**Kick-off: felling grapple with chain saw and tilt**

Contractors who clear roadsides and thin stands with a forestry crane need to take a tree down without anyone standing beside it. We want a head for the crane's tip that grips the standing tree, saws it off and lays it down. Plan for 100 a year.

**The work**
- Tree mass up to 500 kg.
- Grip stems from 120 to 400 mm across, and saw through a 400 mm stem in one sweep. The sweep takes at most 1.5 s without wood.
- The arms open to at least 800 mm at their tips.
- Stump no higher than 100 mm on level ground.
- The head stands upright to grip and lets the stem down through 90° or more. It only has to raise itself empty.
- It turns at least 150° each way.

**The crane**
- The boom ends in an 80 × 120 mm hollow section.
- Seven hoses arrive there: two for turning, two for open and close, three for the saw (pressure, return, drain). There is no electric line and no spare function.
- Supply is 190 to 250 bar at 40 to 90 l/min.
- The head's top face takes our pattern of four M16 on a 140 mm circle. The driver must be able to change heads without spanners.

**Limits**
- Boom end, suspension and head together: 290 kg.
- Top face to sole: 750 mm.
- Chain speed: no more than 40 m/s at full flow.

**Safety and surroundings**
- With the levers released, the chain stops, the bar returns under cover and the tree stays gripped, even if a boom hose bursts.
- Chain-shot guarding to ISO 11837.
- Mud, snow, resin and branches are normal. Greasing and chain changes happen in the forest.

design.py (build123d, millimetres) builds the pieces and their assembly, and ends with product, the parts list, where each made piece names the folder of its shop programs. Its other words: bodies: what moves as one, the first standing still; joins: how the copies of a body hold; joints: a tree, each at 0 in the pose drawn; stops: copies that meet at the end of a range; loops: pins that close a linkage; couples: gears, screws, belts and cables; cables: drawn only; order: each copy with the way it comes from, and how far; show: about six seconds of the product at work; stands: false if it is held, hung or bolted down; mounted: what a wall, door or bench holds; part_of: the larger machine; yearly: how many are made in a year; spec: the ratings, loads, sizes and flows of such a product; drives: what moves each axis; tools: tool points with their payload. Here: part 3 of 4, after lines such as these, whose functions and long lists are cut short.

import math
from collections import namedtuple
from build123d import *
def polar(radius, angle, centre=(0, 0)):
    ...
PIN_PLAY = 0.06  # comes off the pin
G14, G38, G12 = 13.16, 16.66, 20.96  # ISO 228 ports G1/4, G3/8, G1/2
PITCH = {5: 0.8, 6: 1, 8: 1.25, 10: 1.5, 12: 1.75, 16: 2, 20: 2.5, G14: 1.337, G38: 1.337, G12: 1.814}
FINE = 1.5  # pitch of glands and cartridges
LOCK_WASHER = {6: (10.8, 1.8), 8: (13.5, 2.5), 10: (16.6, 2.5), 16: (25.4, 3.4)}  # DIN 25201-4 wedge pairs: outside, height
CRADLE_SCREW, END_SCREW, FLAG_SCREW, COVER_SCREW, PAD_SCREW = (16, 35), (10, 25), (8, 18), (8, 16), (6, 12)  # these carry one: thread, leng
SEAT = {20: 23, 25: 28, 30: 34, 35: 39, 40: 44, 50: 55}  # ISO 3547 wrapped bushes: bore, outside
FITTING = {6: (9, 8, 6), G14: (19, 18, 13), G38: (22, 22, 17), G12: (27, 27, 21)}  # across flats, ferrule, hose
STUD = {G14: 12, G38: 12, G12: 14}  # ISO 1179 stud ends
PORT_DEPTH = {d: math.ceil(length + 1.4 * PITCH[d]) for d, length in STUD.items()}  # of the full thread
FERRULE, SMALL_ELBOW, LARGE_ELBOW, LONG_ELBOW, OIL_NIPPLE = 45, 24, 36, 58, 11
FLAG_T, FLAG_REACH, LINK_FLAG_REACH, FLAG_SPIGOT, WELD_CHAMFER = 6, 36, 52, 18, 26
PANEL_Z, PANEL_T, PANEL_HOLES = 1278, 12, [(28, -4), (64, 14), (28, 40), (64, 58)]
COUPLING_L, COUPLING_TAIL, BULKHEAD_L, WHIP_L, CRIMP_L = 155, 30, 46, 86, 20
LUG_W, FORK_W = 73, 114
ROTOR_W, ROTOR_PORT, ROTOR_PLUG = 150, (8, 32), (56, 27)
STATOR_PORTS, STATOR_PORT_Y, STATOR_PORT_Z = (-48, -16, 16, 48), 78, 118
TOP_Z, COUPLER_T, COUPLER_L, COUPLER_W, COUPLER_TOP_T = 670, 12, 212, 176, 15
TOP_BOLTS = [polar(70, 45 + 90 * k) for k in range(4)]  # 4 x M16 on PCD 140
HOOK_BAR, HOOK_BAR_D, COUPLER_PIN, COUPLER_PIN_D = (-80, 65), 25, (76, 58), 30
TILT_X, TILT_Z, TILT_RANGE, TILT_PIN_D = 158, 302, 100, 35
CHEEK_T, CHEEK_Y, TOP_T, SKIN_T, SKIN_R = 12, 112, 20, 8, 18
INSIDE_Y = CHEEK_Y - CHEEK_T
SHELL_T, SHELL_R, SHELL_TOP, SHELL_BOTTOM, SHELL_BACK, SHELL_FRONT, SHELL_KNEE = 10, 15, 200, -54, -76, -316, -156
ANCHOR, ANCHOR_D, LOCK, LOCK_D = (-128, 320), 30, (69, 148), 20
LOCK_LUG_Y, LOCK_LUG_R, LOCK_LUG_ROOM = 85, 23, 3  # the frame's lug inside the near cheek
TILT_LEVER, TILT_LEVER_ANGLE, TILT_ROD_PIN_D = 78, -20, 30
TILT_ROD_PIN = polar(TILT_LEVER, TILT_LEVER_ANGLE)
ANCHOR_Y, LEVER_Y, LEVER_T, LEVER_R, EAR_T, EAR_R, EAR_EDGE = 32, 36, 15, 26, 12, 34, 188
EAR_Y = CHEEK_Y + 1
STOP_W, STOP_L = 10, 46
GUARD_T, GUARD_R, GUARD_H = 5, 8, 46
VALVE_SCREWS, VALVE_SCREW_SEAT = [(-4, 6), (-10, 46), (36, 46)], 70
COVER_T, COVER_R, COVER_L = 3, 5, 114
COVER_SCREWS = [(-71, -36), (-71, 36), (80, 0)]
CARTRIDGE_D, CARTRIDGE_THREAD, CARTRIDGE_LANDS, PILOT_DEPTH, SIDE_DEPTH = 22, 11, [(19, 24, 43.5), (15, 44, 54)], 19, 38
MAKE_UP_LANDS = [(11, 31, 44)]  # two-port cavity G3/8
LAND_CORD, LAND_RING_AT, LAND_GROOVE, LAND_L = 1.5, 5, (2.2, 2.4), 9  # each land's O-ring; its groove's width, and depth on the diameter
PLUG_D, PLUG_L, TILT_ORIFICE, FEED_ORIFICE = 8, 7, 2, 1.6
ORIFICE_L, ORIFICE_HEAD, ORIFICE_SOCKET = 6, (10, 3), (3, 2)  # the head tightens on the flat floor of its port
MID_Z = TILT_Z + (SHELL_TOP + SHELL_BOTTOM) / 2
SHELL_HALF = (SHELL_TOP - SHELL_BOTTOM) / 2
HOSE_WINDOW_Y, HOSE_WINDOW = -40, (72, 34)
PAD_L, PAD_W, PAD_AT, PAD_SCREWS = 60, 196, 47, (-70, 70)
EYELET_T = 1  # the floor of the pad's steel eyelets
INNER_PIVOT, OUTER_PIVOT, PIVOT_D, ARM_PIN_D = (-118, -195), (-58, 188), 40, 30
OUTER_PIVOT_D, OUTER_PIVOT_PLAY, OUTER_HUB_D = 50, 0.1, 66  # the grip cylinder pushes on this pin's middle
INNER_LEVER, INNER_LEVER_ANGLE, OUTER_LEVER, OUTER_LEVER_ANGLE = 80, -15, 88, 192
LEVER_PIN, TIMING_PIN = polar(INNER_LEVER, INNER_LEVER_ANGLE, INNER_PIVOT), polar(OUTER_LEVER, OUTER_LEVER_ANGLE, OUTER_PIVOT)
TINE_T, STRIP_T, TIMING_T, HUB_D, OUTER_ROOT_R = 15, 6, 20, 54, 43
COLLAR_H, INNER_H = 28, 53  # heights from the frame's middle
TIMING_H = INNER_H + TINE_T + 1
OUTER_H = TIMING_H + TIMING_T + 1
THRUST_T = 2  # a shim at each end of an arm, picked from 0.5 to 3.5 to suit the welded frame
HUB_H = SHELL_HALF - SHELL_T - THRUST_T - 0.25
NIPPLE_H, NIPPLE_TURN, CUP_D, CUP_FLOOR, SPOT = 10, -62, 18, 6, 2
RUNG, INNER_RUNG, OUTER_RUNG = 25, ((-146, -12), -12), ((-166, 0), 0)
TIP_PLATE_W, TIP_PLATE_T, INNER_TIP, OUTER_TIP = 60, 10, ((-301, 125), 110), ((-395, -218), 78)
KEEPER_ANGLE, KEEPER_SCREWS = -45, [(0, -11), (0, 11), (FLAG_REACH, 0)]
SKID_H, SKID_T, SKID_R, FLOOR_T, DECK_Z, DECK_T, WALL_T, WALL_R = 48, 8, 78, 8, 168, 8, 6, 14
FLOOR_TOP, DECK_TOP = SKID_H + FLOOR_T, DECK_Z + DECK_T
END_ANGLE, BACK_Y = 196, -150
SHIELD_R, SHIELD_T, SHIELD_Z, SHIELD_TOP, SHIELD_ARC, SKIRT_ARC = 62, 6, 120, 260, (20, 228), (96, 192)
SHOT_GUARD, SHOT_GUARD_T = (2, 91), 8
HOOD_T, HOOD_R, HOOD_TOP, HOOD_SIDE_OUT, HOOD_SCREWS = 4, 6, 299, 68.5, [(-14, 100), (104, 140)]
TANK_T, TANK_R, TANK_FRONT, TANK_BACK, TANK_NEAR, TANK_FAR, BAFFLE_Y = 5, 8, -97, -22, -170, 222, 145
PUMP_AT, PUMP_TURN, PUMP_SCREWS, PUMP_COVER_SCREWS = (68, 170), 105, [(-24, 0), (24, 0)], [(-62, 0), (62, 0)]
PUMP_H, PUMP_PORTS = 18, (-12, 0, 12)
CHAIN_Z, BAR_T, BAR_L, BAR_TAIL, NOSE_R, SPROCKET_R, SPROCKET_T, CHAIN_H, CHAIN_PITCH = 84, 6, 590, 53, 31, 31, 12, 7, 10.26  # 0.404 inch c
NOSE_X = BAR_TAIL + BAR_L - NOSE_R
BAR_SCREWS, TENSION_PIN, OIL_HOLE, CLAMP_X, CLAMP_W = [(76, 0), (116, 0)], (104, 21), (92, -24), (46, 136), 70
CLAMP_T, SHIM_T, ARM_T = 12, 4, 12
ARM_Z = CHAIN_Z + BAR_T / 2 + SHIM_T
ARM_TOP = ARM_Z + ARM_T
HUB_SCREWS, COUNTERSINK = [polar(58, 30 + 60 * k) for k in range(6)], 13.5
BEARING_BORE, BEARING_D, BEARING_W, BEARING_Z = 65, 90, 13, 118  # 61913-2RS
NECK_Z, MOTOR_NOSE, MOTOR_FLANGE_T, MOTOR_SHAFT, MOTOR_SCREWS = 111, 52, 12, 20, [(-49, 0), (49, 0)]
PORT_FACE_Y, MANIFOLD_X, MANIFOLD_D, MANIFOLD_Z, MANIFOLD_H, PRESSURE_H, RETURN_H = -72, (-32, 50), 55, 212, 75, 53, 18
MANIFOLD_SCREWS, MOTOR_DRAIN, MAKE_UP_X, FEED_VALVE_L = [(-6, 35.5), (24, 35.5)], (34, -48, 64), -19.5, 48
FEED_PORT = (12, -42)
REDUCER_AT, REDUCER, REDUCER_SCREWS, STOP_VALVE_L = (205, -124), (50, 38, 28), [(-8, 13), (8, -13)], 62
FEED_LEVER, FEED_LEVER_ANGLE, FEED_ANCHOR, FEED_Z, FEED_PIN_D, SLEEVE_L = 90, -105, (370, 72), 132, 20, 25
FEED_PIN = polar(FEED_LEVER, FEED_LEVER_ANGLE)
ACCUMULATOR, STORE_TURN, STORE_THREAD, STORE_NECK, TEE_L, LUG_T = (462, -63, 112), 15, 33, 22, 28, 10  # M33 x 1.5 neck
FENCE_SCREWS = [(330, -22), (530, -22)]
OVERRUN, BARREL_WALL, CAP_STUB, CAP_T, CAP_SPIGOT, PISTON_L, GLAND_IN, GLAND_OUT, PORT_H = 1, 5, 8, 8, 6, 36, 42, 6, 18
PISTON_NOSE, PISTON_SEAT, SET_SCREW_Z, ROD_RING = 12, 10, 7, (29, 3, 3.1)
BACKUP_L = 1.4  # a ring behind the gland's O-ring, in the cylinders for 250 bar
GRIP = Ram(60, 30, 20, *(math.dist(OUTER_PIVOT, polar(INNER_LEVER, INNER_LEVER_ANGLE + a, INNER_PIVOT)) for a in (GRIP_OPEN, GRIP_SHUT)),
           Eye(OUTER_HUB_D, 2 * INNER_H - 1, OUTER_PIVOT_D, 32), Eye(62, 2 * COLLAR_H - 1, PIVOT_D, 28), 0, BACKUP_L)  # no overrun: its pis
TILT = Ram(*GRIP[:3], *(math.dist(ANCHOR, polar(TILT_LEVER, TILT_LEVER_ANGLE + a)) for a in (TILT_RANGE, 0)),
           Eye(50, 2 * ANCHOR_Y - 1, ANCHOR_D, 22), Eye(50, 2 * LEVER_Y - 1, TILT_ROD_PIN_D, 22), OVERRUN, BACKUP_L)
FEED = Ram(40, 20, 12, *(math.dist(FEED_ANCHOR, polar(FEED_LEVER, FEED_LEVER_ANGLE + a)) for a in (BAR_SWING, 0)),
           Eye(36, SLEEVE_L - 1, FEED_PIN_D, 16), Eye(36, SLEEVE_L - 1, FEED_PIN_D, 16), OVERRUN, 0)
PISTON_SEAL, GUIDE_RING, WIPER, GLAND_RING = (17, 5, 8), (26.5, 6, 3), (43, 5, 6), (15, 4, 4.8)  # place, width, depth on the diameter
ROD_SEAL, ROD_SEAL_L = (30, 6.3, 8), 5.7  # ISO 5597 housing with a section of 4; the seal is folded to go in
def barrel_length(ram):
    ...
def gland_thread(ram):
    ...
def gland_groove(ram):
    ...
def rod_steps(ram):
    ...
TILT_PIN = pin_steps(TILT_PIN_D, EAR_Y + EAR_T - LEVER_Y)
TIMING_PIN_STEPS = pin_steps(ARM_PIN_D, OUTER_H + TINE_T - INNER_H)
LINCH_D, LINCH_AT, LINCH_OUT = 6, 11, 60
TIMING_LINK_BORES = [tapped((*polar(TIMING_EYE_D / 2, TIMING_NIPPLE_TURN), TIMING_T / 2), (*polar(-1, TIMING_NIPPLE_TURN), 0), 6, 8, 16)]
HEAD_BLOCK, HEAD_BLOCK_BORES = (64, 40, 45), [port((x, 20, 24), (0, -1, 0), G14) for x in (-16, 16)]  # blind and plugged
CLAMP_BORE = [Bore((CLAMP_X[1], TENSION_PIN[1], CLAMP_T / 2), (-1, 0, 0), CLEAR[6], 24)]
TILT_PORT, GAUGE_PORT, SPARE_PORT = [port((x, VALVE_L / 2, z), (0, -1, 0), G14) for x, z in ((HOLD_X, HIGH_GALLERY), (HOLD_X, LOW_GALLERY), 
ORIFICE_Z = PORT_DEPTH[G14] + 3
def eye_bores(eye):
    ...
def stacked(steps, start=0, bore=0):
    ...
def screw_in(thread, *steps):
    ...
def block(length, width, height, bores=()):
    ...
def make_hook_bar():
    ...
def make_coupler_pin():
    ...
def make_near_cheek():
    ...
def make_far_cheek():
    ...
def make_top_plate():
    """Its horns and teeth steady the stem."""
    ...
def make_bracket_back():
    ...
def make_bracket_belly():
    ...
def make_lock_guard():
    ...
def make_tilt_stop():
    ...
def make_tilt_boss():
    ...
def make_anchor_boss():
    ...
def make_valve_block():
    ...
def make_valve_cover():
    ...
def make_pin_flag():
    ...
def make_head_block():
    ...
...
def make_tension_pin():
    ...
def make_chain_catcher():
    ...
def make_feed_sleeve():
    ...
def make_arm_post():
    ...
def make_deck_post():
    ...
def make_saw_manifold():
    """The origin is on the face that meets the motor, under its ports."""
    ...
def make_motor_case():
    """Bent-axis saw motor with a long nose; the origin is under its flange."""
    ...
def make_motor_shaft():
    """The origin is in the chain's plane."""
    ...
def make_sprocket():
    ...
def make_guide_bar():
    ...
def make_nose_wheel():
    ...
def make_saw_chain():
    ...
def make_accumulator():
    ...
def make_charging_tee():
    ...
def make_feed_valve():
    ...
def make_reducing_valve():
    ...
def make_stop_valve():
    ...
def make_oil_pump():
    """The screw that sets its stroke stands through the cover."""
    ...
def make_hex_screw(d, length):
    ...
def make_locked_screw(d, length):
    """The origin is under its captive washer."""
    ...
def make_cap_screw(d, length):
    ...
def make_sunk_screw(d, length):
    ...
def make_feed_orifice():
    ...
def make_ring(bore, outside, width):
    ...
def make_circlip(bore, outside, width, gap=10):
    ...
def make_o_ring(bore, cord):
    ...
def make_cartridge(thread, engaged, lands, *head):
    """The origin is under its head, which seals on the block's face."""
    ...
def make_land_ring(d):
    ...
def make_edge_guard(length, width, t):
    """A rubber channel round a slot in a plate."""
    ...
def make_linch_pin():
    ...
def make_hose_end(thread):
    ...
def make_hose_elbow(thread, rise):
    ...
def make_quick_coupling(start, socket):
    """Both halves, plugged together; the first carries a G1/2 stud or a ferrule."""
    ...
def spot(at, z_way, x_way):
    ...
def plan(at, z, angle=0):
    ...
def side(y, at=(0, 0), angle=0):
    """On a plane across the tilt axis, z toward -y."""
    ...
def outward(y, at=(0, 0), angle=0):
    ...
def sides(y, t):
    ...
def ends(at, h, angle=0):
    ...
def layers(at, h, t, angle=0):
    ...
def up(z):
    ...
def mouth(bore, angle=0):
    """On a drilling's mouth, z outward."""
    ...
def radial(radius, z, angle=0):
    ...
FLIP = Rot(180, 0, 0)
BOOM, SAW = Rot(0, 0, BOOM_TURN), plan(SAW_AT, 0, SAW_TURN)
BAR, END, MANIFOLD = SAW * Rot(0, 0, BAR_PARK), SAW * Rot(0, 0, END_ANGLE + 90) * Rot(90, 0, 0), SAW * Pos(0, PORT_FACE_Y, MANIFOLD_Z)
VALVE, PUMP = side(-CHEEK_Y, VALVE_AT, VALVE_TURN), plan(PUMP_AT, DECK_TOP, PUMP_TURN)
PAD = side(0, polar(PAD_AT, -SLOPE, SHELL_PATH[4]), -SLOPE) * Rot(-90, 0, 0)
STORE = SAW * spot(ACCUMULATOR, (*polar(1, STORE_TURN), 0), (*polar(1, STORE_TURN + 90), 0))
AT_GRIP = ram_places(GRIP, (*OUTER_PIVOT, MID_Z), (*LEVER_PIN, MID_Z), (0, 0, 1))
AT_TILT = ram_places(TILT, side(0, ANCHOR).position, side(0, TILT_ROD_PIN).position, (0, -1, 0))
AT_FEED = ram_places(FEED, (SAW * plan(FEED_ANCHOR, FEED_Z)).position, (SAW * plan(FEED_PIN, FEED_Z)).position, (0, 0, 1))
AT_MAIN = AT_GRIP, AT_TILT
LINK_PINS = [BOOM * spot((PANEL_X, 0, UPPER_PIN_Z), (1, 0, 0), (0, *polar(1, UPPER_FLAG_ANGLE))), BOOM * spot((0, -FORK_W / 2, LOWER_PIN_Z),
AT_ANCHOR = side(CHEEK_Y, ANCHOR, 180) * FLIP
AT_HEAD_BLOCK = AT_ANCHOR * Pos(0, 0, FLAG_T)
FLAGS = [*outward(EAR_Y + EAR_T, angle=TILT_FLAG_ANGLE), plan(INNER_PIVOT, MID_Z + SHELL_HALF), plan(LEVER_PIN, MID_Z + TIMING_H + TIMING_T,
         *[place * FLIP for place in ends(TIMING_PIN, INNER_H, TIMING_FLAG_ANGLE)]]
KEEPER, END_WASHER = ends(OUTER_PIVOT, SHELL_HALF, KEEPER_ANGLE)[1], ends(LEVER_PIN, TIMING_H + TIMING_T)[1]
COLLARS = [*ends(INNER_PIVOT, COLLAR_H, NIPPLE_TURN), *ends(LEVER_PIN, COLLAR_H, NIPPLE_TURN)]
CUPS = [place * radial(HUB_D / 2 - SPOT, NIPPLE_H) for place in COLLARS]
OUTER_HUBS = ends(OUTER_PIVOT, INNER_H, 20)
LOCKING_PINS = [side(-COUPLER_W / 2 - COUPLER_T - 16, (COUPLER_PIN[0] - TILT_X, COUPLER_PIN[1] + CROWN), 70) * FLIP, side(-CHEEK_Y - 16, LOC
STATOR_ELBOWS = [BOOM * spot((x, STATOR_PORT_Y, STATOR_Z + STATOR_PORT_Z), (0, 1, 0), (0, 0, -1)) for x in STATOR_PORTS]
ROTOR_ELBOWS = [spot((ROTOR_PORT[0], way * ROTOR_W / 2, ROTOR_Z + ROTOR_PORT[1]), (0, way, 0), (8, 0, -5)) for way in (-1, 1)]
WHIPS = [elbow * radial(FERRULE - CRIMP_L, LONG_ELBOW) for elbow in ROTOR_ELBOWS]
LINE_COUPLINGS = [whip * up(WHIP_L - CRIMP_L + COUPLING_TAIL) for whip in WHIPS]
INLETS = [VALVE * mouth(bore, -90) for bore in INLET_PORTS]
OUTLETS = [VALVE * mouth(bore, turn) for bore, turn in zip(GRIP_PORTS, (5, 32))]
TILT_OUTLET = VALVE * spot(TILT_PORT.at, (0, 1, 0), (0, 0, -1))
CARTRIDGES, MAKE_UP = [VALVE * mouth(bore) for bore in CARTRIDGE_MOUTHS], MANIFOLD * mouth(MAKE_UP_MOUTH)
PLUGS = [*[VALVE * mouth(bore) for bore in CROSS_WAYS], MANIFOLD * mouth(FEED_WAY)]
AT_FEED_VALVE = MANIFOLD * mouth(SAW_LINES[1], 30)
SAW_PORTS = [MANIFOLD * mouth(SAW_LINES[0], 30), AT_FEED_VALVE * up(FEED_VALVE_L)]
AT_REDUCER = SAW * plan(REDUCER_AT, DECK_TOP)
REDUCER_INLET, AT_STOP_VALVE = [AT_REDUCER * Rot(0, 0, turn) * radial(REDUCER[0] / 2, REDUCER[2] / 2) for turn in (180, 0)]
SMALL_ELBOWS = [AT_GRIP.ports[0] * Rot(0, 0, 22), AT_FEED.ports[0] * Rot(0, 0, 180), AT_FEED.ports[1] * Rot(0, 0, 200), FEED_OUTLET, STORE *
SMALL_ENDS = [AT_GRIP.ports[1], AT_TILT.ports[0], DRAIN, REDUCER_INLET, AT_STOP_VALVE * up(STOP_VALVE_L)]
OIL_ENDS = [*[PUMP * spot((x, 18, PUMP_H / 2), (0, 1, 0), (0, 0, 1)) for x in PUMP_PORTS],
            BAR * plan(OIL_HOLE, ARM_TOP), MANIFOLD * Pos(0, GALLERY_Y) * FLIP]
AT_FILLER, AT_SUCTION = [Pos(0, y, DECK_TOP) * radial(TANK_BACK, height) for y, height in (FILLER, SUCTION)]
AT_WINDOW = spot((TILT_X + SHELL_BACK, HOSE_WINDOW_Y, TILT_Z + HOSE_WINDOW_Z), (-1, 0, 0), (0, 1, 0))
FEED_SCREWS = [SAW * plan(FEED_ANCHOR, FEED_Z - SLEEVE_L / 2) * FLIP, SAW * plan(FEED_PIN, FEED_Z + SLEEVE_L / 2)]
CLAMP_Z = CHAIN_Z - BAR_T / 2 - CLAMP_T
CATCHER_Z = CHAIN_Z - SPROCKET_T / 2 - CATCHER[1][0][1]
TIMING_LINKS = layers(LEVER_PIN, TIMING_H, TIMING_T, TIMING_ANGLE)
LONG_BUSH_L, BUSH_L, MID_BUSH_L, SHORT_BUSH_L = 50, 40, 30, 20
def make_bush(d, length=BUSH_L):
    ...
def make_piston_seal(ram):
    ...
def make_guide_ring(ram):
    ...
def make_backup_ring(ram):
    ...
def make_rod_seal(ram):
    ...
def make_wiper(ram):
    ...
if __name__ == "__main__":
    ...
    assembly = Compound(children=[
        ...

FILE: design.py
        Location((HOOK_BAR[0], COUPLER_W / 2 + COUPLER_T + 6, TOP_Z + HOOK_BAR[1]), (90, 0, 0)) * make_hook_bar(),  # Hook bar-1
        *[plan(at, TOP_Z + COUPLER_T) * make_locked_screw(*CRADLE_SCREW) for at in TOP_BOLTS],  # Cradle screw
        LOCKING_PINS[0] * make_coupler_pin(),  # Coupler pin-1
        LOCKING_PINS[1] * make_lock_pin(),  # Lock pin-1
        *[place * up(LINCH_AT) * make_linch_pin() for place in LOCKING_PINS],  # Linch pin

        side(-INSIDE_Y) * make_near_cheek(),  # Near cheek-1
        side(CHEEK_Y) * make_far_cheek(),  # Far cheek-1
        up(TOP_Z - TOP_T) * make_top_plate(),  # Top plate-1
        side(0) * make_bracket_back(),  # Bracket back-1
        side(0) * make_bracket_belly(),  # Bracket belly-1
        *[place * make_tilt_boss() for place in outward(LEVER_Y + LEVER_T + 1)],  # Tilt boss
        *[place * make_anchor_boss() for place in outward(ANCHOR_Y, ANCHOR)],  # Anchor boss
        side(CHEEK_Y + GUARD_H) * make_lock_guard(),  # Lock guard-1
        *[place * Rot(0, 0, EAR_EDGE + TILT_RANGE) * Pos(10, EAR_R + STOP_W / 2) * make_tilt_stop() for place in sides(CHEEK_Y, EAR_T)],  # Tilt stop
        *[place * up(-TILT_PIN[0][0][1]) * make_tilt_pin() for place in FLAGS[:2]],  # Tilt pin
        AT_ANCHOR * up(-2 * CHEEK_Y) * make_anchor_pin(),  # Anchor pin-1
        AT_HEAD_BLOCK * make_head_block(),  # Head block-1
        *[place * make_pin_flag() for place in FLAGS],  # Pin flag
        *[place * Pos(FLAG_REACH, 0, FLAG_T) * make_locked_screw(*FLAG_SCREW) for place in FLAGS],  # Flag screw
        *[place * Pos(LINK_FLAG_REACH, 0, FLAG_T) * make_locked_screw(*FLAG_SCREW) for place in (*LINK_PINS, AT_ANCHOR)],  # Flag screw
        VALVE * make_valve_block(),  # Valve block-1
        *[VALVE * plan(at, VALVE_SCREW_SEAT) * make_cap_screw(8, 80) for at in VALVE_SCREWS],  # Block screw
        CARTRIDGES[0] * make_cartridge(CARTRIDGE_D, CARTRIDGE_THREAD, CARTRIDGE_LANDS, (-27, 10)),  # Pilot check valve-1
        CARTRIDGES[1] * make_cartridge(CARTRIDGE_D, CARTRIDGE_THREAD, CARTRIDGE_LANDS, (-27, 10), (-13, 5), (8, 4)),  # Sequence valve-1
        CARTRIDGES[2] * make_cartridge(CARTRIDGE_D, CARTRIDGE_THREAD, CARTRIDGE_LANDS, (-27, 10), (-13, 5), (8, 4)),  # Holding valve-1
        *[place * up(-CARTRIDGE_LANDS[0][1] - LAND_RING_AT) * make_land_ring(CARTRIDGE_LANDS[0][0]) for place in CARTRIDGES],  # Pilot O-ring
        *[place * up(-CARTRIDGE_LANDS[1][1] - LAND_RING_AT) * make_land_ring(CARTRIDGE_LANDS[1][0]) for place in CARTRIDGES],  # Nose O-ring
        VALVE * mouth(GAUGE_PORT) * screw_in(G14, (-19, 8), (16, 18)),  # Test point-1
        *[place * stacked([(PLUG_D, PLUG_L)], -PLUG_L) for place in PLUGS],  # Pilot plug
        VALVE * Rot(90, 0, 0) * make_valve_cover(),  # Valve cover-1
        *[VALVE * plan(at, COVER_T) * make_locked_screw(*COVER_SCREW) for at in COVER_SCREWS],  # Cover screw
        *[place * screw_in(G14, (-19, 8)) for place in (*[AT_HEAD_BLOCK * mouth(bore) for bore in HEAD_BLOCK_BORES], VALVE * mouth(SPARE_PORT))],  # Port plug

        side(0) * make_frame_shell(),  # Frame shell-1
        *[place * make_frame_ear() for place in sides(EAR_Y, EAR_T)],  # Frame ear
        *[place * make_tilt_lever() for place in sides(LEVER_Y, LEVER_T)],  # Tilt lever
        side(-LOCK_LUG_Y) * make_lock_lug(),  # Lock lug-1
        side(LEVER_Y + LEVER_T + 6.1, TILT_ROD_PIN) * make_rod_pin(),  # Rod pin-1
        *[place * make_circlip(28.6, 36, 1.5) for place in outward(LEVER_Y + LEVER_T + 0.55, TILT_ROD_PIN)],  # Pin circlip
        PAD * make_buffer_pad(),  # Buffer pad-1
        *[PAD * Pos(0, y, EYELET_T) * make_locked_screw(*PAD_SCREW) for y in PAD_SCREWS],  # Pad screw

        *[place * make_inner_tine() for place in layers(INNER_PIVOT, INNER_H, TINE_T)],  # Inner tine
        *[place * make_inner_strip() for place in layers(INNER_PIVOT, INNER_H + TINE_T, STRIP_T)],  # Inner strip
        *[place * make_inner_hub() for place in COLLARS[:2]],  # Inner hub
        *[place * make_lever_boss() for place in COLLARS[2:]],  # Lever boss
        plan(INNER_PIVOT, MID_Z - INNER_H) * Location(*INNER_RUNG) * make_inner_rung(),  # Inner rung-1
        plan(INNER_PIVOT, MID_Z - INNER_H) * Location(*INNER_TIP) * make_inner_tip_plate(),  # Inner tip plate-1
        *[place * make_nipple_cup() for place in CUPS],  # Nipple cup
        plan(INNER_PIVOT, MID_Z - COLLAR_H + 0.5) * make_pivot_sleeve(),  # Pivot sleeve-1
        *[place * make_outer_tine() for place in layers(OUTER_PIVOT, OUTER_H, TINE_T)],  # Outer tine
        *[place * make_outer_strip() for place in layers(OUTER_PIVOT, OUTER_H + TINE_T, STRIP_T)],  # Outer strip
        *[place * make_lever_plate() for place in layers(OUTER_PIVOT, INNER_H, TINE_T)],  # Lever plate
        *[place * make_outer_hub() for place in OUTER_HUBS],  # Outer hub
        plan(OUTER_PIVOT, MID_Z - OUTER_H) * Location(*OUTER_RUNG) * make_outer_rung(),  # Outer rung-1
        plan(OUTER_PIVOT, MID_Z - OUTER_H) * Location(*OUTER_TIP) * make_outer_tip_plate(),  # Outer tip plate-1
        *[place * make_timing_link() for place in TIMING_LINKS],  # Timing link
        *[place * make_ring(PIVOT_D + 0.1, 50, THRUST_T) for place in ends(INNER_PIVOT, HUB_H)],  # Inner shim
        *[place * make_ring(OUTER_PIVOT_D + 0.1, 62, THRUST_T) for place in ends(OUTER_PIVOT, HUB_H)],  # Outer shim
        plan(INNER_PIVOT, MID_Z - SHELL_HALF) * make_inner_pivot_pin(),  # Inner pivot pin-1
        plan(OUTER_PIVOT, MID_Z - SHELL_HALF, KEEPER_ANGLE) * make_outer_pivot_pin(),  # Outer pivot pin-1
        plan(LEVER_PIN, MID_Z - TIMING_H - TIMING_T) * make_lever_pin(),  # Lever pin-1
        *[place * up(-TIMING_PIN_STEPS[0][0][1]) * make_timing_pin() for place in FLAGS[4:]],  # Timing pin
        END_WASHER * make_end_washer(),  # End washer-1
        END_WASHER * up(FLAG_T) * make_locked_screw(*END_SCREW),  # End screw-1
        KEEPER * make_pivot_keeper(),  # Pivot keeper-1
        *[KEEPER * plan(at, FLAG_T) * make_locked_screw(*FLAG_SCREW) for at in KEEPER_SCREWS],  # Flag screw

        AT_GRIP.base * make_grip_base_eye(),  # Grip base eye-1
        AT_GRIP.eye * make_grip_rod_eye(),  # Grip rod eye-1
        AT_GRIP.barrel * make_grip_barrel(),  # Grip barrel-1
        AT_GRIP.rod * make_grip_rod(),  # Grip rod-1
        AT_TILT.base * make_tilt_base_eye(),  # Tilt base eye-1
        AT_TILT.eye * make_tilt_rod_eye(),  # Tilt rod eye-1
        AT_TILT.barrel * make_tilt_barrel(),  # Tilt barrel-1
        AT_TILT.rod * make_tilt_rod(),  # Tilt rod-1
        *[at.cap * make_main_cap() for at in AT_MAIN],  # Main cap
        *[at.gland * make_main_gland() for at in AT_MAIN],  # Main gland
        *[at.piston * make_main_piston() for at in AT_MAIN],  # Main piston
        *[at.piston * up(PISTON_SEAL[0]) * make_piston_seal(GRIP) for at in AT_MAIN],  # Main piston seal
        *[at.piston * up(GUIDE_RING[0]) * make_guide_ring(GRIP) for at in AT_MAIN],  # Main guide ring
        *[at.rod * up(ROD_RING[0] + 1.5) * make_o_ring(GRIP.thread - 2.5, 2) for at in AT_MAIN],  # Main rod O-ring
        *[at.gland * up(ROD_SEAL[0]) * make_rod_seal(GRIP) for at in AT_MAIN],  # Main rod seal
        *[at.gland * up(WIPER[0]) * make_wiper(GRIP) for at in AT_MAIN],  # Main wiper
        *[at.gland * up(gland_groove(GRIP)[0] + 2) * make_o_ring(GRIP.bore - 5.5, 3) for at in AT_MAIN],  # Main O-ring
        *[at.gland * up(gland_groove(GRIP)[0] + GLAND_RING[1]) * make_backup_ring(GRIP) for at in AT_MAIN],  # Main back-up ring
        *[place * make_feed_eye() for place in (AT_FEED.base, AT_FEED.eye)],  # Feed eye
        AT_FEED.cap * make_feed_cap(),  # Feed cap-1
        AT_FEED.barrel * make_feed_barrel(),  # Feed barrel-1
        AT_FEED.gland * make_feed_gland(),  # Feed gland-1
        AT_FEED.piston * make_feed_piston(),  # Feed piston-1
        AT_FEED.rod * make_feed_rod(),  # Feed rod-1
        AT_FEED.piston * up(PISTON_SEAL[0]) * make_piston_seal(FEED),  # Feed piston seal-1
        AT_FEED.piston * up(GUIDE_RING[0]) * make_guide_ring(FEED),  # Feed guide ring-1
        AT_FEED.gland * up(ROD_SEAL[0]) * make_rod_seal(FEED),  # Feed rod seal-1
        AT_FEED.gland * up(WIPER[0]) * make_wiper(FEED),  # Feed wiper-1
        AT_FEED.gland * up(GLAND_RING[0] + 2) * make_o_ring(FEED.bore - 5.5, 3),  # Feed O-ring-1
        AT_FEED.rod * up(ROD_RING[0] + 1.5) * make_o_ring(FEED.thread - 2.5, 2),  # Feed rod O-ring-1
        *[at.piston * radial(ram.thread / 2 + 6, SET_SCREW_Z) * stacked([(6, 6)], -6) for ram, at in ((GRIP, AT_GRIP), (TILT, AT_TILT), (FEED, AT_FEED))],  # Set screw
        *[place * up(-PORT_H - 4) * make_port_boss() for ram in (AT_GRIP, AT_TILT, AT_FEED) for place in ram.ports],  # Port boss
        AT_TILT.ports[1] * screw_in(G14, (-17, 6), (13, 3)),  # Breather-1

        *[place * make_bush(PIVOT_D) for place in (*ends(INNER_PIVOT, HUB_H - BUSH_L - 1), *ends(LEVER_PIN, COLLAR_H), plan(LEVER_PIN, MID_Z - BUSH_L / 2))],  # Bush 40
        *[place * make_bush(OUTER_PIVOT_D, LONG_BUSH_L) for h in (HUB_H, INNER_H - 0.5) for place in ends(OUTER_PIVOT, h - LONG_BUSH_L - 1)],  # Bush 50
        *[place * make_bush(TILT_PIN_D) for place in outward(CHEEK_Y - BUSH_L - 1)],  # Bush 35
        *[side(BUSH_L / 2, at) * make_bush(ANCHOR_D) for at in (ANCHOR, TILT_ROD_PIN)],  # Bush 30
        *[place * make_bush(ARM_PIN_D, SHORT_BUSH_L) for place in ends(TIMING_PIN, TIMING_H)],  # Link bush
        *[SAW * plan(at, FEED_Z - SHORT_BUSH_L / 2) * make_bush(FEED_PIN_D, SHORT_BUSH_L) for at in (FEED_ANCHOR, FEED_PIN)],  # Bush 20
        *[place * make_ring(PIVOT_D - PIN_PLAY, SEAT[PIVOT_D] + 1, 4) for place in ends(INNER_PIVOT, COLLAR_H + 1)],  # Grease seal
        *[place * stacked([(6, 5), (-9, 3), (4, 3), (6.5, 4)], -5) for place in (
            *[cup * up(CUP_FLOOR) for cup in CUPS], *[hub * mouth(OUTER_HUB_BORES[0]) for hub in OUTER_HUBS], *[pin * up(FLAG_T) for pin in FLAGS[:2]],
            *[at * mouth(eye_bores(eye)[0]) for at, eye in ((AT_GRIP.base, GRIP.base), (AT_GRIP.eye, GRIP.eye), (AT_TILT.eye, TILT.eye))],
            *[pin * up(FLAG_T) for pin in FLAGS[4:]], LINK_PINS[0] * up(-FORK_W) * FLIP, LINK_PINS[1] * up(FLAG_T),
            *[link * mouth(TIMING_LINK_BORES[0]) for link in TIMING_LINKS])],  # Grease nipple
        side(-CHEEK_Y, ANCHOR) * stacked([(10, 6), (-11, 3), (4, 3), (6.5, 4)], -6),  # Anchor nipple-1

        SAW * up(DECK_Z) * make_saw_deck(),  # Saw deck-1
        SAW * spot((0, 0, 0), (1, 0, 0), (0, 1, 0)) * make_saw_floor(),  # Saw floor-1
        SAW * up(FLOOR_TOP) * make_saw_wall(),  # Saw wall-1
        SAW * make_skid(),  # Skid-1
        SAW * up(SHIELD_Z) * make_motor_shield(),  # Motor shield-1

        SAW * up(SHIELD_Z) * make_shield_band(),  # Shield band-1
        BAR * spot((0, 0, 0), (1, 0, 0), (0, 1, 0)) * make_chain_fence(),  # Chain fence-1
        *[BAR * plan(at, SKID_H) * FLIP * make_locked_screw(*FLAG_SCREW) for at in FENCE_SCREWS],  # Flag screw
        END * Pos(sum(SHOT_GUARD) / 2, (FLOOR_TOP + DECK_Z) / 2, SKID_R - SHOT_GUARD_T) * make_chain_shot_guard(),  # Chain shot guard-1
        SAW * Location((46.2, 56, DECK_TOP), (90, 0, 0)) * make_saw_stay(),  # Saw stay-1
        SAW * spot((0, 0, 0), (1, 0, 0), (0, 1, 0)) * make_hood(),  # Hood-1
        END * Pos(0, DECK_TOP, HOOD_SIDE_OUT) * make_hood_side(),  # Hood side-1
        *[SAW * Location((x, BACK_Y - HOOD_T, z), (90, 0, 0)) * make_hex_screw(8, 20) for x, z in HOOD_SCREWS],  # Hood screw
        *[SAW * Location((x, BACK_Y + WALL_T, z), (-90, 0, 0)) * stacked([(-14, 6.5)], bore=8) for x, z in HOOD_SCREWS],  # Weld nut
        up(DECK_TOP) * make_tank_front(),  # Tank front-1
        up(DECK_TOP) * make_tank_back(),  # Tank back-1
        AT_FILLER * make_filler_neck(),  # Filler neck-1
        AT_FILLER * up(16) * screw_in(G12, (-27, 9)),  # Filler plug-1
        PUMP * make_oil_pump(),  # Oil pump-1
        *[PUMP * plan(at, PUMP_H) * make_cap_screw(6, 25) for at in PUMP_SCREWS],  # Pump screw
        PUMP * Rot(90, 0, 0) * make_pump_cover(),  # Pump cover-1
        *[PUMP * plan(at, COVER_T) * make_locked_screw(*PAD_SCREW) for at in PUMP_COVER_SCREWS],  # Pad screw
        STORE * make_accumulator_lug(),  # Accumulator lug-1
        STORE * make_accumulator(),  # Accumulator-1
        STORE * up(LUG_T) * stacked([(-46, 10)], bore=STORE_THREAD),  # Accumulator nut-1
        STORE * up(STORE_NECK) * make_charging_tee(),  # Charging tee-1

        SAW * up(NECK_Z) * make_saw_neck(),  # Saw neck-1
        *[SAW * up(BEARING_Z + k * BEARING_W) * make_ring(BEARING_BORE, 73, BEARING_W) for k in range(2)],  # Bearing inner ring
        *[SAW * up(BEARING_Z + k * BEARING_W) * make_ring(73.1, BEARING_D, BEARING_W) for k in range(2)],  # Bearing outer ring
        SAW * up(BEARING_Z - 2.5) * make_circlip(62, 72, 2.5),  # Neck circlip-1
        SAW * up(BEARING_Z + 2 * BEARING_W) * make_circlip(82, 93.5, 3),  # Hub circlip-1
        BAR * up(ARM_TOP) * make_swing_hub(),  # Swing hub-1
        BAR * up(ARM_Z) * make_swing_arm(),  # Swing arm-1
        *[BAR * plan(at, ARM_Z) * FLIP * make_sunk_screw(6, 25) for at in HUB_SCREWS],  # Hub screw
        SAW * plan(FEED_PIN, ARM_TOP) * make_arm_post(),  # Arm post-1
        SAW * plan(FEED_ANCHOR, FEED_Z + SLEEVE_L / 2) * make_deck_post(),  # Deck post-1
        *[SAW * plan(at, FEED_Z - SLEEVE_L / 2) * make_feed_sleeve() for at in (FEED_ANCHOR, FEED_PIN)],  # Feed sleeve
        *[place * make_ring(13, 28, 3) for place in FEED_SCREWS],  # Feed washer
        *[place * up(3) * make_hex_screw(12, 40) for place in FEED_SCREWS],  # Feed screw
        BAR * up(ARM_Z - SHIM_T) * make_bar_shim(),  # Bar shim-1
        BAR * up(CHAIN_Z) * make_guide_bar(),  # Guide bar-1
        BAR * Pos(NOSE_X, 0, CHAIN_Z) * make_nose_wheel(),  # Nose wheel-1
        BAR * up(CHAIN_Z) * make_saw_chain(),  # Saw chain-1
        BAR * up(CLAMP_Z) * make_bar_clamp(),  # Bar clamp-1
        *[BAR * plan(at, CLAMP_Z) * FLIP * make_hex_screw(12, 35) for at in BAR_SCREWS],  # Bar screw
        BAR * plan(TENSION_PIN, CLAMP_Z + 0.5) * make_tension_pin(),  # Tension pin-1
        BAR * up(CLAMP_Z) * mouth(CLAMP_BORE[0]) * make_cap_screw(6, 45),  # Tension screw-1
        SAW * up(DECK_TOP) * make_motor_case(),  # Motor case-1
        SAW * up(CHAIN_Z) * make_motor_shaft(),  # Motor shaft-1
        *[SAW * plan(at, DECK_TOP + MOTOR_FLANGE_T) * make_cap_screw(10, 30) for at in MOTOR_SCREWS],  # Motor screw
        SAW * Pos(MOTOR_SHAFT / 2, 0, CHAIN_Z - 5) * block(6, 6, 10),  # Key-1
        SAW * up(CHAIN_Z) * make_sprocket(),  # Sprocket-1
        SAW * up(CATCHER_Z) * make_chain_catcher(),  # Chain catcher-1
        SAW * up(CATCHER_Z) * FLIP * make_hex_screw(8, 30),  # Catcher screw-1
        MANIFOLD * make_saw_manifold(),  # Saw manifold-1
        *[MANIFOLD * Location((0, -0.75, z), (90, 0, 0)) * make_o_ring(16, 2) for z in (PRESSURE_H, RETURN_H)],  # Port O-ring
        *[MANIFOLD * Location((x, -MANIFOLD_D, z), (90, 0, 0)) * make_cap_screw(8, 70) for x, z in MANIFOLD_SCREWS],  # Manifold screw
        MAKE_UP * make_cartridge(G38, STUD[G38], MAKE_UP_LANDS, (-22, 6)),  # Make-up valve-1
        MAKE_UP * up(-MAKE_UP_LANDS[0][1] - LAND_RING_AT) * make_land_ring(MAKE_UP_LANDS[0][0]),  # Make-up O-ring-1
        MANIFOLD * plan(FEED_PORT, ORIFICE_Z) * FLIP * make_feed_orifice(),  # Feed orifice-1
        AT_REDUCER * make_reducing_valve(),  # Reducing valve-1
        *[AT_REDUCER * plan(at, REDUCER[2]) * make_cap_screw(6, 35) for at in REDUCER_SCREWS],  # Reducer screw
        AT_STOP_VALVE * make_stop_valve(),  # Stop valve-1
        AT_FEED_VALVE * make_feed_valve(),  # Feed valve-1

        *[place * make_hose_elbow(G38, LARGE_ELBOW) for place in (*STATOR_ELBOWS, *INLETS)],  # Large elbow
        *[place * make_hose_elbow(G38, LONG_ELBOW) for place in ROTOR_ELBOWS],  # Rotor elbow
        *[place * make_ring(9, FITTING[G38][2], WHIP_L) for place in WHIPS],  # Whip hose
        *[place * make_hose_elbow(G14, SMALL_ELBOW) for place in SMALL_ELBOWS],  # Small elbow
        *[place * make_hose_elbow(G14, LARGE_ELBOW) for place in OUTLETS],  # Block elbow
        TILT_OUTLET * make_hose_elbow(G14, LONG_ELBOW),  # Long elbow-1
        *[place * make_hose_end(G12) for place in SAW_PORTS],  # Large hose end
        *[place * make_hose_end(G14) for place in SMALL_ENDS],  # Small hose end
        *[place * make_hose_end(6) for place in OIL_ENDS],  # Oil nipple
        AT_SUCTION * stacked([(4.5, 60), (6, TANK_T), (-9, 5), (8, OIL_NIPPLE - 5)], -60 - TANK_T, 3),  # Suction tube-1
        AT_WINDOW * make_edge_guard(*HOSE_WINDOW, SHELL_T),  # Window guard-1
        SAW * plan(FEED_SLOT, DECK_Z) * make_edge_guard(*FEED_WINDOW, DECK_T),  # Slot guard-1
        SAW * plan(OIL_WAY, DECK_Z) * stacked([(OIL_WAY_D + 2, 2), (OIL_WAY_D, DECK_T), (OIL_WAY_D + 5, 2)], -2, 6.5),  # Grommet-1
        *[place * make_quick_coupling((22, COUPLING_TAIL), FITTING[G38][2]) for place in LINE_COUPLINGS],  # Line coupling
    ])


# ---------------------------------------------------------------- the product
S355, ALLOY, WEAR = "structural steel S355", "alloy steel 42CrMo4", "wear steel 450 HB"
SILVER, BLACK, DARK, ZINC, BLUED = "#b9c1cc paint", "black paint", "#3a3838 paint", "zinc steel", "blackened steel"
RAMS = {"Grip": (GRIP, AT_GRIP), "Tilt": (TILT, AT_TILT), "Feed": (FEED, AT_FEED)}
EYES = {"Grip": ("Grip base eye-1", "Grip rod eye-1"), "Tilt": ("Tilt base eye-1", "Tilt rod eye-1"), "Feed": ("Feed eye-1", "Feed eye-2")}
X, Y, Z = Vector(1, 0, 0), Vector(0, 1, 0), Vector(0, 0, 1)


def xyz(vector):
    return [round(v, 4) for v in vector]


def way(place, local=Z):
    return (place * Pos(local)).position - place.position


def copies(text):
    """Pin:1 3, Flag stands for Pin-1, Pin-3 and Flag-1."""
    parts = [part.partition(":") for part in text.split(", ")]
    return [name if name[0] == "@" or name[-2] == "-" else f"{name}-{k}" for name, _, numbers in parts for k in numbers.split() or [1]]


def made(names, material, finish):
    return {name: {"folder": name.lower().replace(" ", "_"), "material": material, "finish": finish} for name in names.split(", ")}


def thread(male, d, start, end, pitch=None):
    start, end = [[0, 0, at] if isinstance(at, (int, float)) else list(at) for at in (start, end)]
    return {"male": male, "d": d, "pitch": pitch or PITCH[d], "from": start, "to": end}


def bought(name, finish, grams=None, threads=None, material="steel", **more):
    return {"bought": name, "finish": finish, "material": material, **({"grams": grams} if grams else {}), **({"threads": threads} if threads else {}), **more}


def stud(d, length=None, pitch=None):
    return [thread(True, d, 0, -(length or STUD[d]), pitch)]


ROTATOR = "hydraulic vane motor rotator 4 t, 1100 Nm at 250 bar, with thrust bearing and two oil ways"
MOTOR = "hydraulic bent-axis piston saw motor 10 cm3, 250 bar, 9000 rpm"
GUIDE_BAR, BEARING = "harvester guide bar 590 x 2.0 with nose sprocket", "ball bearing 61913-2RS 65x90x13"
PIECES = {
    **made("Boom tube, Boom lug, Pulley lug, Coupling panel, Coupling strip", S355, DARK),
    **made("Coupler plate, Coupler hook, Cradle base, Cradle side, Hook bar, Pin flag, Long flag, Head block, Pivot sleeve, Port boss, Feed eye, Grip base eye, "
           "Grip rod eye, Tilt base eye, Tilt rod eye, Saw neck, Swing hub, Swing arm, Arm post", S355, BLACK),
    **made("Near cheek, Far cheek, Top plate, Bracket back, Bracket belly, Tilt boss, Anchor boss, Lock guard, Tilt stop, Valve cover, Frame shell, Frame ear, "
           "Tilt lever, Lock lug, Nipple cup, Inner strip, Inner hub, Lever boss, Inner rung, Inner tip plate, Outer strip, Outer hub, Outer rung, "
           "Outer tip plate, Saw deck, Saw floor, Saw wall, Skid, Motor shield, Chain shot guard, Saw stay, Hood, Hood side, Tank front, Tank back, "
           "Filler neck, Pump cover, Shield band, Chain fence, Accumulator lug, Deck post", S355, SILVER),
    **made("End washer, Pivot keeper, Bar shim, Bar clamp, Valve block, Saw manifold", S355, ZINC),
    **made("Link pin, Rotator pin, Tilt pin, Anchor pin, Rod pin, Inner pivot pin, Outer pivot pin, Lever pin, Timing pin, Coupler pin, Feed sleeve", ALLOY, BLUED),
    **made("Tension pin, Chain catcher", ALLOY, ZINC),
    **made("Inner tine, Outer tine, Lever plate, Timing link", WEAR, SILVER),
    **{name: {"bought": size} for name, size in {
        "Rotator bolt": "ISO4017 M16x80", "Block screw": "ISO4762 M8x80", "Pump screw": "ISO4762 M6x25", "Hub screw": "ISO10642 M6x25",
        "Feed screw": "ISO4017 M12x40", "Bar screw": "ISO4017 M12x35", "Tension screw": "ISO4762 M6x45", "Motor screw": "ISO4762 M10x30",
        "Hood screw": "ISO4017 M8x20", "Set screw": "ISO4026 M6x6", "Reducer screw": "ISO4762 M6x35", "Manifold screw": "ISO4762 M8x70"}.items()},
    **{name: bought(f"hexagon screw M{d}x{length} with captive wedge-lock washer DIN 25201-4", ZINC, threads=stud(d, length - LOCK_WASHER[d][1]))
       for name, (d, length) in {"Cradle screw": CRADLE_SCREW, "End screw": END_SCREW, "Flag screw": FLAG_SCREW, "Cover screw": COVER_SCREW, "Pad screw": PAD_SCREW}.items()},
    "Port O-ring": {"bought": "ORING 16x2", "material": "rubber NBR"},
    "Rotator nut": bought("nylon-insert lock nut ISO 7040 M16", ZINC, threads=[thread(False, 16, 0, 19.1)]),
    "Weld nut": bought("weld nut DIN 929 M8", SILVER, threads=[thread(False, 8, 0, 6.5)]),
    "Link": bought("forged rotator link 4 t for bushed pins of 25", DARK, 5200, [thread(False, 8, (0, -FORK_W / 2, LINK_FLAG_REACH), (0, 16 - FORK_W / 2, LINK_FLAG_REACH))]),
    "Rotator housing": bought(ROTATOR, DARK, 18000, [thread(False, G38, (x, STATOR_PORT_Y, STATOR_PORT_Z), (x, STATOR_PORT_Y - 14, STATOR_PORT_Z)) for x in STATOR_PORTS]),
    "Rotator shaft": bought(ROTATOR, BLACK, 13000, [thread(False, G38, *[(ROTOR_PORT[0], k * (ROTOR_W / 2 - deep), ROTOR_PORT[1]) for deep in (0, 14)]) for k in (-1, 1)]),
    "Motor case": bought(MOTOR, BLACK, 6600, [thread(False, G14, MOTOR_DRAIN, (MOTOR_DRAIN[0] - PORT_DEPTH[G14], *MOTOR_DRAIN[1:])),
                                              *[thread(False, 8, *[(x, PORT_FACE_Y + deep, MANIFOLD_Z - DECK_TOP + z) for deep in (0, 18)]) for x, z in MANIFOLD_SCREWS]]),
    "Motor shaft": bought(MOTOR, "steel", 420, [thread(False, 8, 0.5 - SPROCKET_T / 2, 20.5 - SPROCKET_T / 2)]),
    "Catcher screw": bought("hexagon screw M8x30, left-hand thread", ZINC, threads=stud(8, 30)),  # the saw's turning tightens it
    "Key": bought("parallel key DIN 6885 6x6x10", "steel"),
    "Sprocket": bought("hardened rim sprocket 0.404 inch, 10 teeth, bore 20 with keyway", BLUED),
    "Guide bar": bought(GUIDE_BAR, DARK),
    "Nose wheel": bought(GUIDE_BAR, "steel"),
    "Saw chain": bought("harvester saw chain 0.404 inch x 2.0", "steel"),
    "Bearing inner ring": bought(BEARING, "steel", 80),
    "Bearing outer ring": bought(BEARING, "steel", 140),
    "Neck circlip": bought("circlip DIN 471 65x2.5", BLUED, material="spring steel", flexible=True),
    "Hub circlip": bought("circlip DIN 472 90x3", BLUED, material="spring steel", flexible=True),
    "Pin circlip": bought("retaining clip DIN 471 30x1.5", BLUED, material="spring steel"),
    "Feed washer": bought("hardened washer 13x28x3", ZINC),
    "Lock pin": bought("clevis pin ISO 2341 B 20x240", ZINC),
    "Linch pin": bought("linch pin 6 with spring ring clip, DIN 11023", ZINC),
    "Buffer pad": bought("rubber buffer pad 196x60x8 with two steel eyelets", "black rubber", material="rubber NR"),
    **{f"Bush {d}": bought(f"perforated wrapped bronze bush {d}x{SEAT[d]}x{length}", "bronze", material="phosphor bronze")
       for d, length in ((25, MID_BUSH_L), (30, BUSH_L), (35, BUSH_L), (40, BUSH_L), (50, LONG_BUSH_L))},
    "Inner shim": bought("shim washer DIN 988 40x50x2", "steel"),
    "Outer shim": bought("shim washer DIN 988 50x62x2", "steel"),
    "Pin washer": bought("large washer ISO 7093 21x60x4", BLUED),
    "Pin nut": bought("nylon-insert lock nut ISO 7040 M20", BLUED, threads=[thread(False, 20, 0, 22.8)]),
    "Bush 20": bought("dry-running PTFE-lined wrapped bush 20x23x20", "bronze", material="phosphor bronze"),
    "Grease seal": bought("pin grease seal 40x44x4", "blue plastic", material="TPU"),
    "Link bush": bought("perforated wrapped bronze bush 30x34x20", "bronze", material="phosphor bronze"),
    "Grease nipple": bought("grease nipple DIN 71412 M6", "brass", threads=stud(6, 5)),
    "Anchor nipple": bought("grease nipple DIN 71412 M10x1", ZINC, threads=stud(10, 6, 1)),
    **{name: bought(f"three-port cartridge M22x1.5: {kind}", BLUED, threads=stud(CARTRIDGE_D, CARTRIDGE_THREAD, FINE)) for name, kind in {
        "Pilot check valve": "pilot-operated check valve 3:1 with relief at 280 bar, load on the side port",
        "Sequence valve": "air-vented sequence valve with reverse check, set to 170 bar",
        "Holding valve": "counterbalance valve 2:1 with reverse check, relieving at 250 bar"}.items()},
    **{name: {"bought": f"ORING {d - 2.5}x{LAND_CORD}", "material": "rubber NBR"}
       for name, (d, _, _) in zip(("Pilot O-ring", "Nose O-ring", "Make-up O-ring"), CARTRIDGE_LANDS + MAKE_UP_LANDS)},
    "Make-up valve": bought("anti-cavitation check valve cartridge G3/8", ZINC, threads=stud(G38)),
    "Feed orifice": bought(f"screw-in orifice M6 with a low socket head, bore {FEED_ORIFICE}", "brass", threads=stud(6, ORIFICE_L)),
    "Reducing valve": bought("in-line pressure-reducing valve G1/4 with reverse check, 350 bar, set to 90 bar", BLUED,
                             threads=[thread(False, G14, *[(end * (REDUCER[0] / 2 - deep), 0, REDUCER[2] / 2) for deep in (0, PORT_DEPTH[G14])]) for end in (-1, 1)]),
    "Stop valve": bought("in-line needle valve G1/4 with bypass check, 350 bar", ZINC, threads=[*stud(G14), thread(False, G14, STOP_VALVE_L, STOP_VALVE_L - PORT_DEPTH[G14])]),
    "Feed valve": bought("in-line back-pressure valve G1/2, 90 l/min, set to 80 bar", ZINC, threads=[*stud(G12), thread(False, G12, FEED_VALVE_L, FEED_VALVE_L - PORT_DEPTH[G12])]),
    "Charging tee": bought("reducing adapter G1/2 to G1/4 with a test coupling", ZINC, threads=[*stud(G12), thread(False, G14, TEE_L, TEE_L - PORT_DEPTH[G14])]),
    "Test point": bought("pressure test point G1/4", BLUED, threads=stud(G14)),
    "Pilot plug": bought("taper sealing plug M8x1", ZINC, threads=stud(PLUG_D, PLUG_L, 1)),
    "Port plug": bought("hexagon plug G1/4", BLUED, threads=stud(G14)),
    "Breather": bought("breather plug G1/4", "brass", threads=stud(G14)),
    "Filler plug": bought("filler plug G1/2 with a one-way air inlet", ZINC, threads=stud(G12)),
    "Oil pump": bought("hydraulic plunger pump for chain oil, 6 ml a stroke", ZINC, 300, [thread(False, 6, (x, 18, PUMP_H / 2), (x, 10, PUMP_H / 2)) for x in PUMP_PORTS]),
    "Accumulator": bought("diaphragm accumulator 0.5 l, 210 bar, nitrogen at 20 bar", BLACK, 1700,
                          [thread(True, STORE_THREAD, 0, STORE_NECK, FINE), thread(False, G12, STORE_NECK, STORE_NECK - PORT_DEPTH[G12])]),
    "Accumulator nut": bought("lock nut M33x1.5", ZINC, threads=[thread(False, STORE_THREAD, 0, 10, FINE)]),
    "Boom coupling": bought("hydraulic bulkhead quick coupling G1/2 with hose tail", ZINC, 550, stud(G12, BULKHEAD_L)),
    "Bulkhead nut": bought("lock nut G1/2", ZINC, threads=[thread(False, G12, -PANEL_T, -PANEL_T - 8)]),
    "Line coupling": bought("hydraulic quick coupling with two hose tails", ZINC),
    "Large elbow": bought("hose fitting, swivel elbow G3/8", ZINC, 110, stud(G38)),
    "Rotor elbow": bought("hose fitting, long swivel elbow G3/8", ZINC, 120, stud(G38)),
    "Whip hose": bought("two-wire hydraulic hose SAE 100R19 DN10, 280 bar", "black rubber", material="rubber NBR"),
    "Small elbow": bought("hose fitting, swivel elbow G1/4", ZINC, 70, stud(G14)),
    "Block elbow": bought("hose fitting, swivel elbow G1/4 on a tall stud", ZINC, 80, stud(G14)),
    "Long elbow": bought("hose fitting, long swivel elbow G1/4", ZINC, 90, stud(G14)),
    "Large hose end": bought("hose fitting, straight G1/2", ZINC, threads=stud(G12)),
    "Small hose end": bought("hose fitting, straight G1/4", ZINC, threads=stud(G14)),
    "Suction tube": bought("tube fitting M6 with a pick-up tube", "brass", threads=stud(6, TANK_T)),  # it ends in the corner that stays lowest as the frame tilts
    "Window guard": bought("oblong rubber grommet 72x34 for plate of 10", "black rubber", material="rubber NBR"),
    "Slot guard": bought("oblong rubber grommet 80x30 for plate of 8", "black rubber", material="rubber NBR"),
    "Grommet": bought("rubber grommet 6.5x14 for plate of 8", "black rubber", material="rubber NBR"),
    "Oil nipple": bought("tube fitting, straight M6", "brass", threads=stud(6, 5)),
    "Main back-up ring": bought(f"split back-up ring {GRIP.bore - GLAND_RING[2]}x{GRIP.bore}x{BACKUP_L}", "white plastic", material="acetal (POM)", flexible=True),
}
for name, ram in (("Main", GRIP), ("Feed", FEED)):
    PIECES |= {**made(f"{name} cap", S355, BLACK), **made(f"{name} gland", "cast iron", BLUED), **made(f"{name} piston", "steel C45", "steel"),
               f"{name} piston seal": bought(f"polyurethane piston seal {ram.bore}x{ram.bore - 8}x5", "blue plastic", material="TPU"),
               f"{name} guide ring": bought(f"split guide ring {ram.bore}x{ram.bore - 3}x6", "black plastic", material="acetal (POM)", flexible=True),
               f"{name} rod seal": bought(f"polyurethane rod lip seal {ram.rod}x{ram.rod + ROD_SEAL[2]}x{ROD_SEAL_L}", "blue plastic", material="TPU"),
               f"{name} wiper": bought(f"wiper {ram.rod}x{ram.rod + 6}x5", "black rubber", material="rubber NBR"),
               f"{name} O-ring": {"bought": f"ORING {ram.bore - 5.5}x3", "material": "rubber NBR"},
               f"{name} rod O-ring": {"bought": f"ORING {ram.thread - 2.5}x2", "material": "rubber NBR"}}
    PIECES[f"{name} gland"]["threads"] = [thread(True, gland_thread(ram), 28, 38, FINE)]
    PIECES[f"{name} piston"]["threads"] = [thread(False, ram.thread, 0, PISTON_L - PISTON_SEAT)]
for name, (ram, _) in RAMS.items():
    PIECES |= {**made(f"{name} barrel", S355, BLACK), **made(f"{name} rod", ALLOY, "chrome")}
    PIECES[f"{name} barrel"]["threads"] = [thread(False, gland_thread(ram), barrel_length(ram), barrel_length(ram) - 14, FINE)]
    PIECES[f"{name} rod"]["threads"] = [thread(True, ram.thread, 0, rod_steps(ram)[0][0][1])]


def sized(name, *parts):
    """Those parts of a cylinder that go by its bore: the grip and tilt cylinders share them."""
    return ", ".join(f"Feed {part}" if name == "Feed" else f"Main {part}:{1 + (name == 'Tilt')}" for part in parts)


def gland_rings(name):
    return sized(name, "O-ring", "back-up ring") if RAMS[name][0].backup else sized(name, "O-ring")


def barrel_side(name):
    return f"{EYES[name][0]}, {name} barrel, {gland_rings(name)}, " + sized(name, "cap", "gland", "rod seal", "wiper")


def rod_side(name):
    return f"{EYES[name][1]}, {name} rod, Set screw:{list(RAMS).index(name) + 1}, " + sized(name, "piston", "piston seal", "guide ring", "rod O-ring")


BODIES = {name: copies(text) for name, text in {
    "boom": "Boom tube, Boom lug:1 2, Pulley lug:1 2, Coupling panel, Coupling strip, Boom coupling:1 2 3 4 5 6 7, Bulkhead nut:1 2 3 4 5 6 7, Link pin, Long flag, "
            "Flag screw:7, Grease nipple:14",
    "link": "Link, Bush 25:1 2, Rotator pin, Pin washer, Pin nut, Long flag:2, Flag screw:8, Grease nipple:15",
    "rotator": "Rotator housing, Bush 25:3 4, Large elbow:1 2 3 4",
    "bracket": "Rotator shaft, Coupler plate, Coupler hook:1 2, Rotator bolt:1 2 3 4, Rotator nut:1 2 3 4, Cradle base, Cradle side:1 2, Hook bar, Cradle screw:1 2 3 4, "
               "Near cheek, Far cheek, Top plate, Bracket back, Bracket belly, Tilt boss:1 2, Anchor boss:1 2, Lock guard, "
               "Tilt stop:1 2, Anchor pin, Long flag:3, Head block, Port plug:1 2 3, Flag screw:9, Anchor nipple, Valve block, Block screw:1 2 3, Pilot check valve, "
               "Sequence valve, Holding valve, Pilot O-ring:1 2 3, Nose O-ring:1 2 3, Test point, Pilot plug:1 2 3 4 5, Valve cover, Cover screw:1 2 3, "
               "Bush 35:1 2, Large elbow:5 6, Block elbow:1 2, Long elbow, Rotor elbow:1 2, Whip hose:1 2, Line coupling:1 2",
    "coupler pin": "Coupler pin, Linch pin",
    "lock pin": "Lock pin",  # pins the frame upright for transport and service; it is drawn before the head tilts
    "linch pin": "Linch pin:2",
    "rod pin": "Rod pin, Pin circlip:1 2",
    "frame": "Frame shell, Frame ear:1 2, Tilt lever:1 2, Lock lug, Tilt pin:1 2, Pin flag:1 2 3, Flag screw:1 2 3, Grease nipple:7 8, Buffer pad, "
             "Pad screw:1 2 3 4, Inner pivot pin, Outer pivot pin, Pivot keeper, Flag screw:10 11 12, Saw deck, Saw floor, Saw wall, Skid, Motor shield, Chain shot guard, Saw stay, "
             "Hood, Hood side, Hood screw:1 2, Weld nut:1 2, Tank front, Tank back, Filler neck, Filler plug, Oil pump, Pump screw:1 2, Pump cover, Accumulator lug, Accumulator, "
             "Accumulator nut, Saw neck, Bearing inner ring:1 2, Neck circlip, Deck post, Feed sleeve, Feed washer, Feed screw, Motor case, Motor screw:1 2, "
             "Saw manifold, Port O-ring:1 2, Manifold screw:1 2, Make-up valve, Feed valve, Charging tee, Small elbow:4 5, Large hose end:1 2, Small hose end:3 4 5, "
             "Make-up O-ring, Feed orifice, Pilot plug:6, Reducing valve, Reducer screw:1 2, Stop valve, Shield band, Chain fence, Flag screw:13 14, "
             "Oil nipple:1 2 3 5, Suction tube, Window guard, Slot guard, Grommet",
    "inner arm": "Inner tine:1 2, Inner strip:1 2, Inner hub:1 2, Lever boss:1 2, Inner rung, Inner tip plate, Nipple cup:1 2 3 4, Grease nipple:1 2 3 4, Pivot sleeve, "
                 "Bush 40:1 2 3 4, Grease seal:1 2, Inner shim:1 2",
    "outer arm": "Outer tine:1 2, Outer strip:1 2, Lever plate:1 2, Outer hub:1 2, Outer rung, Outer tip plate, Grease nipple:5 6 12 13, Bush 50:1 2, Timing pin:1 2, "
                 "Pin flag:5 6, Flag screw:5 6, Outer shim:1 2",
    "lower link": "Timing link:2, Link bush:2, Grease nipple:17",
    "upper link": "Timing link, Link bush, Lever pin, Pin flag:4, Flag screw:4, End washer, End screw, Grease nipple:16",
    "grip barrel": barrel_side("Grip") + ", Port boss:1 2, Bush 50:3 4, Grease nipple:9, Small elbow, Small hose end",
    "grip rod": rod_side("Grip") + ", Bush 40:5, Grease nipple:10",
    "tilt barrel": barrel_side("Tilt") + ", Port boss:3 4, Bush 30, Small hose end:2, Breather",
    "tilt rod": rod_side("Tilt") + ", Bush 30:2, Grease nipple:11",
    "feed barrel": barrel_side("Feed") + ", Port boss:5 6, Bush 20, Small elbow:2 3",
    "feed rod": rod_side("Feed") + ", Bush 20:2",
    "bar": "Swing hub, Swing arm, Hub screw:1 2 3 4 5 6, Bearing outer ring:1 2, Hub circlip, Arm post, Feed sleeve:2, Feed washer:2, Feed screw:2, Bar shim, Guide bar, "
           "Saw chain, Bar clamp, Bar screw:1 2, Tension pin, Tension screw, Oil nipple:4",
    "sprocket": "Motor shaft, Key, Sprocket, Chain catcher, Catcher screw",
    "nose": "Nose wheel",
}.items()}


def joined(how, table):
    return [[first, second, how] for ones, others in table.items() for first in copies(ones) for second in copies(others)]


# Welds are MAG. Fillets have a throat of 6 on levers, lugs and stops, and a leg of 4 on the arms' hubs, the nipple cups and the port bosses.
# Caps, rods and anchor bosses are welded in their bevels, the rods with a leg of 5 over it. Where a link or eye runs against one face of a plate,
# its hub is welded on the other. Flags are welded from outside, in their chamfer. The beads are left off
# Screws that clamp less than their diameter have wedge-lock washers. The other screws and the glands go in with medium-strength thread locker
JOINS = joined("weld", {
    "Boom tube": "Boom lug:1 2, Pulley lug:1 2", "Link pin": "Long flag", "Rotator pin": "Long flag:2", "Boom lug": "Coupling panel", "Boom lug:2": "Coupling strip",
    "Coupler plate": "Coupler hook:1 2", "Cradle side:1 2": "Cradle base, Hook bar",
    "Near cheek, Far cheek": "Top plate, Bracket back, Bracket belly", "Near cheek": "Tilt boss, Anchor boss, Tilt stop",
    "Top plate": "Anchor boss:1 2",  # along their front side, clear of the cradle's screws
    "Far cheek": "Tilt boss:2, Anchor boss:2, Tilt stop:2, Lock guard", "Long flag:3": "Anchor pin, Head block", "Pin flag:3": "Inner pivot pin", "Pin flag:4": "Lever pin",
    "Frame shell": "Frame ear:1 2, Tilt lever:1 2, Lock lug, Tank front, Tank back, Saw stay", "Tank back": "Tank front, Filler neck",
    "Saw deck": "Tank front, Tank back, Saw stay, Saw wall, Motor shield, Chain shot guard, Accumulator lug, Deck post",
    "Saw floor": "Saw wall, Skid, Chain shot guard", "Saw wall": "Weld nut:1 2", "Hood": "Hood side", "Motor shield": "Shield band", "Swing arm": "Arm post"})
for k in (1, 2):
    JOINS += joined("weld", {
        f"Tilt pin:{k}": f"Pin flag:{k}", f"Timing pin:{k}": f"Pin flag:{k + 4}",
        f"Inner tine:{k}": f"Inner strip:{k}, Inner hub:{k}, Lever boss:{k}, Inner rung, Inner tip plate",
        f"Inner hub:{k}": f"Nipple cup:{k}", f"Lever boss:{k}": f"Nipple cup:{k + 2}",
        f"Outer tine:{k}": f"Outer strip:{k}, Outer hub:{k}, Outer rung, Outer tip plate", f"Lever plate:{k}": f"Outer hub:{k}, Outer rung"})
    JOINS += joined("crimp", {f"Rotor elbow:{k}, Line coupling:{k}": f"Whip hose:{k}"})
    JOINS += joined("press", {
        f"Tilt boss:{k}": f"Bush 35:{k}", f"Inner hub:{k}": f"Bush 40:{k}, Grease seal:{k}", f"Outer hub:{k}": f"Bush 50:{k}", "Grip base eye": f"Bush 50:{k + 2}",
        f"Lever boss:{k}": f"Bush 40:{k + 2}", f"Timing link:{k}": f"Link bush:{k}", f"Feed eye:{k}": f"Bush 20:{k}",
        "Link": f"Bush 25:{k}", "Rotator housing": f"Bush 25:{k + 2}", "Saw neck": f"Bearing inner ring:{k}", "Swing hub": f"Bearing outer ring:{k}"})
JOINS += joined("clamp", {"Coupler pin": "Linch pin"}) + joined("snap", {"Pin circlip:1 2": "Rod pin"})
JOINS += joined("press", {"Motor shaft": "Key", "Grip rod eye": "Bush 40:5", "Tilt base eye": "Bush 30", "Tilt rod eye": "Bush 30:2"})
for k, name in enumerate(RAMS):
    JOINS += joined("weld", {f"{name} barrel": f"Port boss:{2 * k + 1} {2 * k + 2}", sized(name, "cap"): f"{name} barrel, {EYES[name][0]}", f"{name} rod": EYES[name][1]})
    JOINS += joined("press", {sized(name, "gland"): sized(name, "wiper")})


def hinge(name, on, moves, at, axis, **more):
    return {"name": name, "type": "hinge", "on": on, "moves": moves, "at": xyz(at), "axis": xyz(axis), **more}


def slide(*where, **more):
    return hinge(*where, **more) | {"type": "slide"}


def pin_centre(name):
    ram, places = RAMS[name]
    return (places.eye * up(ram.eye.width / 2)).position


def stroke(name, angle):
    """How far a cylinder's rod has run out with its axis at that angle."""
    anchor, lever, start, pivot = {"Grip": (OUTER_PIVOT, INNER_LEVER, INNER_LEVER_ANGLE, INNER_PIVOT), "Tilt": (ANCHOR, TILT_LEVER, TILT_LEVER_ANGLE, (0, 0)),
                                   "Feed": (FEED_ANCHOR, FEED_LEVER, FEED_LEVER_ANGLE, (0, 0))}[name]
    return round(math.dist(anchor, polar(lever, start + angle, pivot)) - math.dist(anchor, polar(lever, start, pivot)), 2)
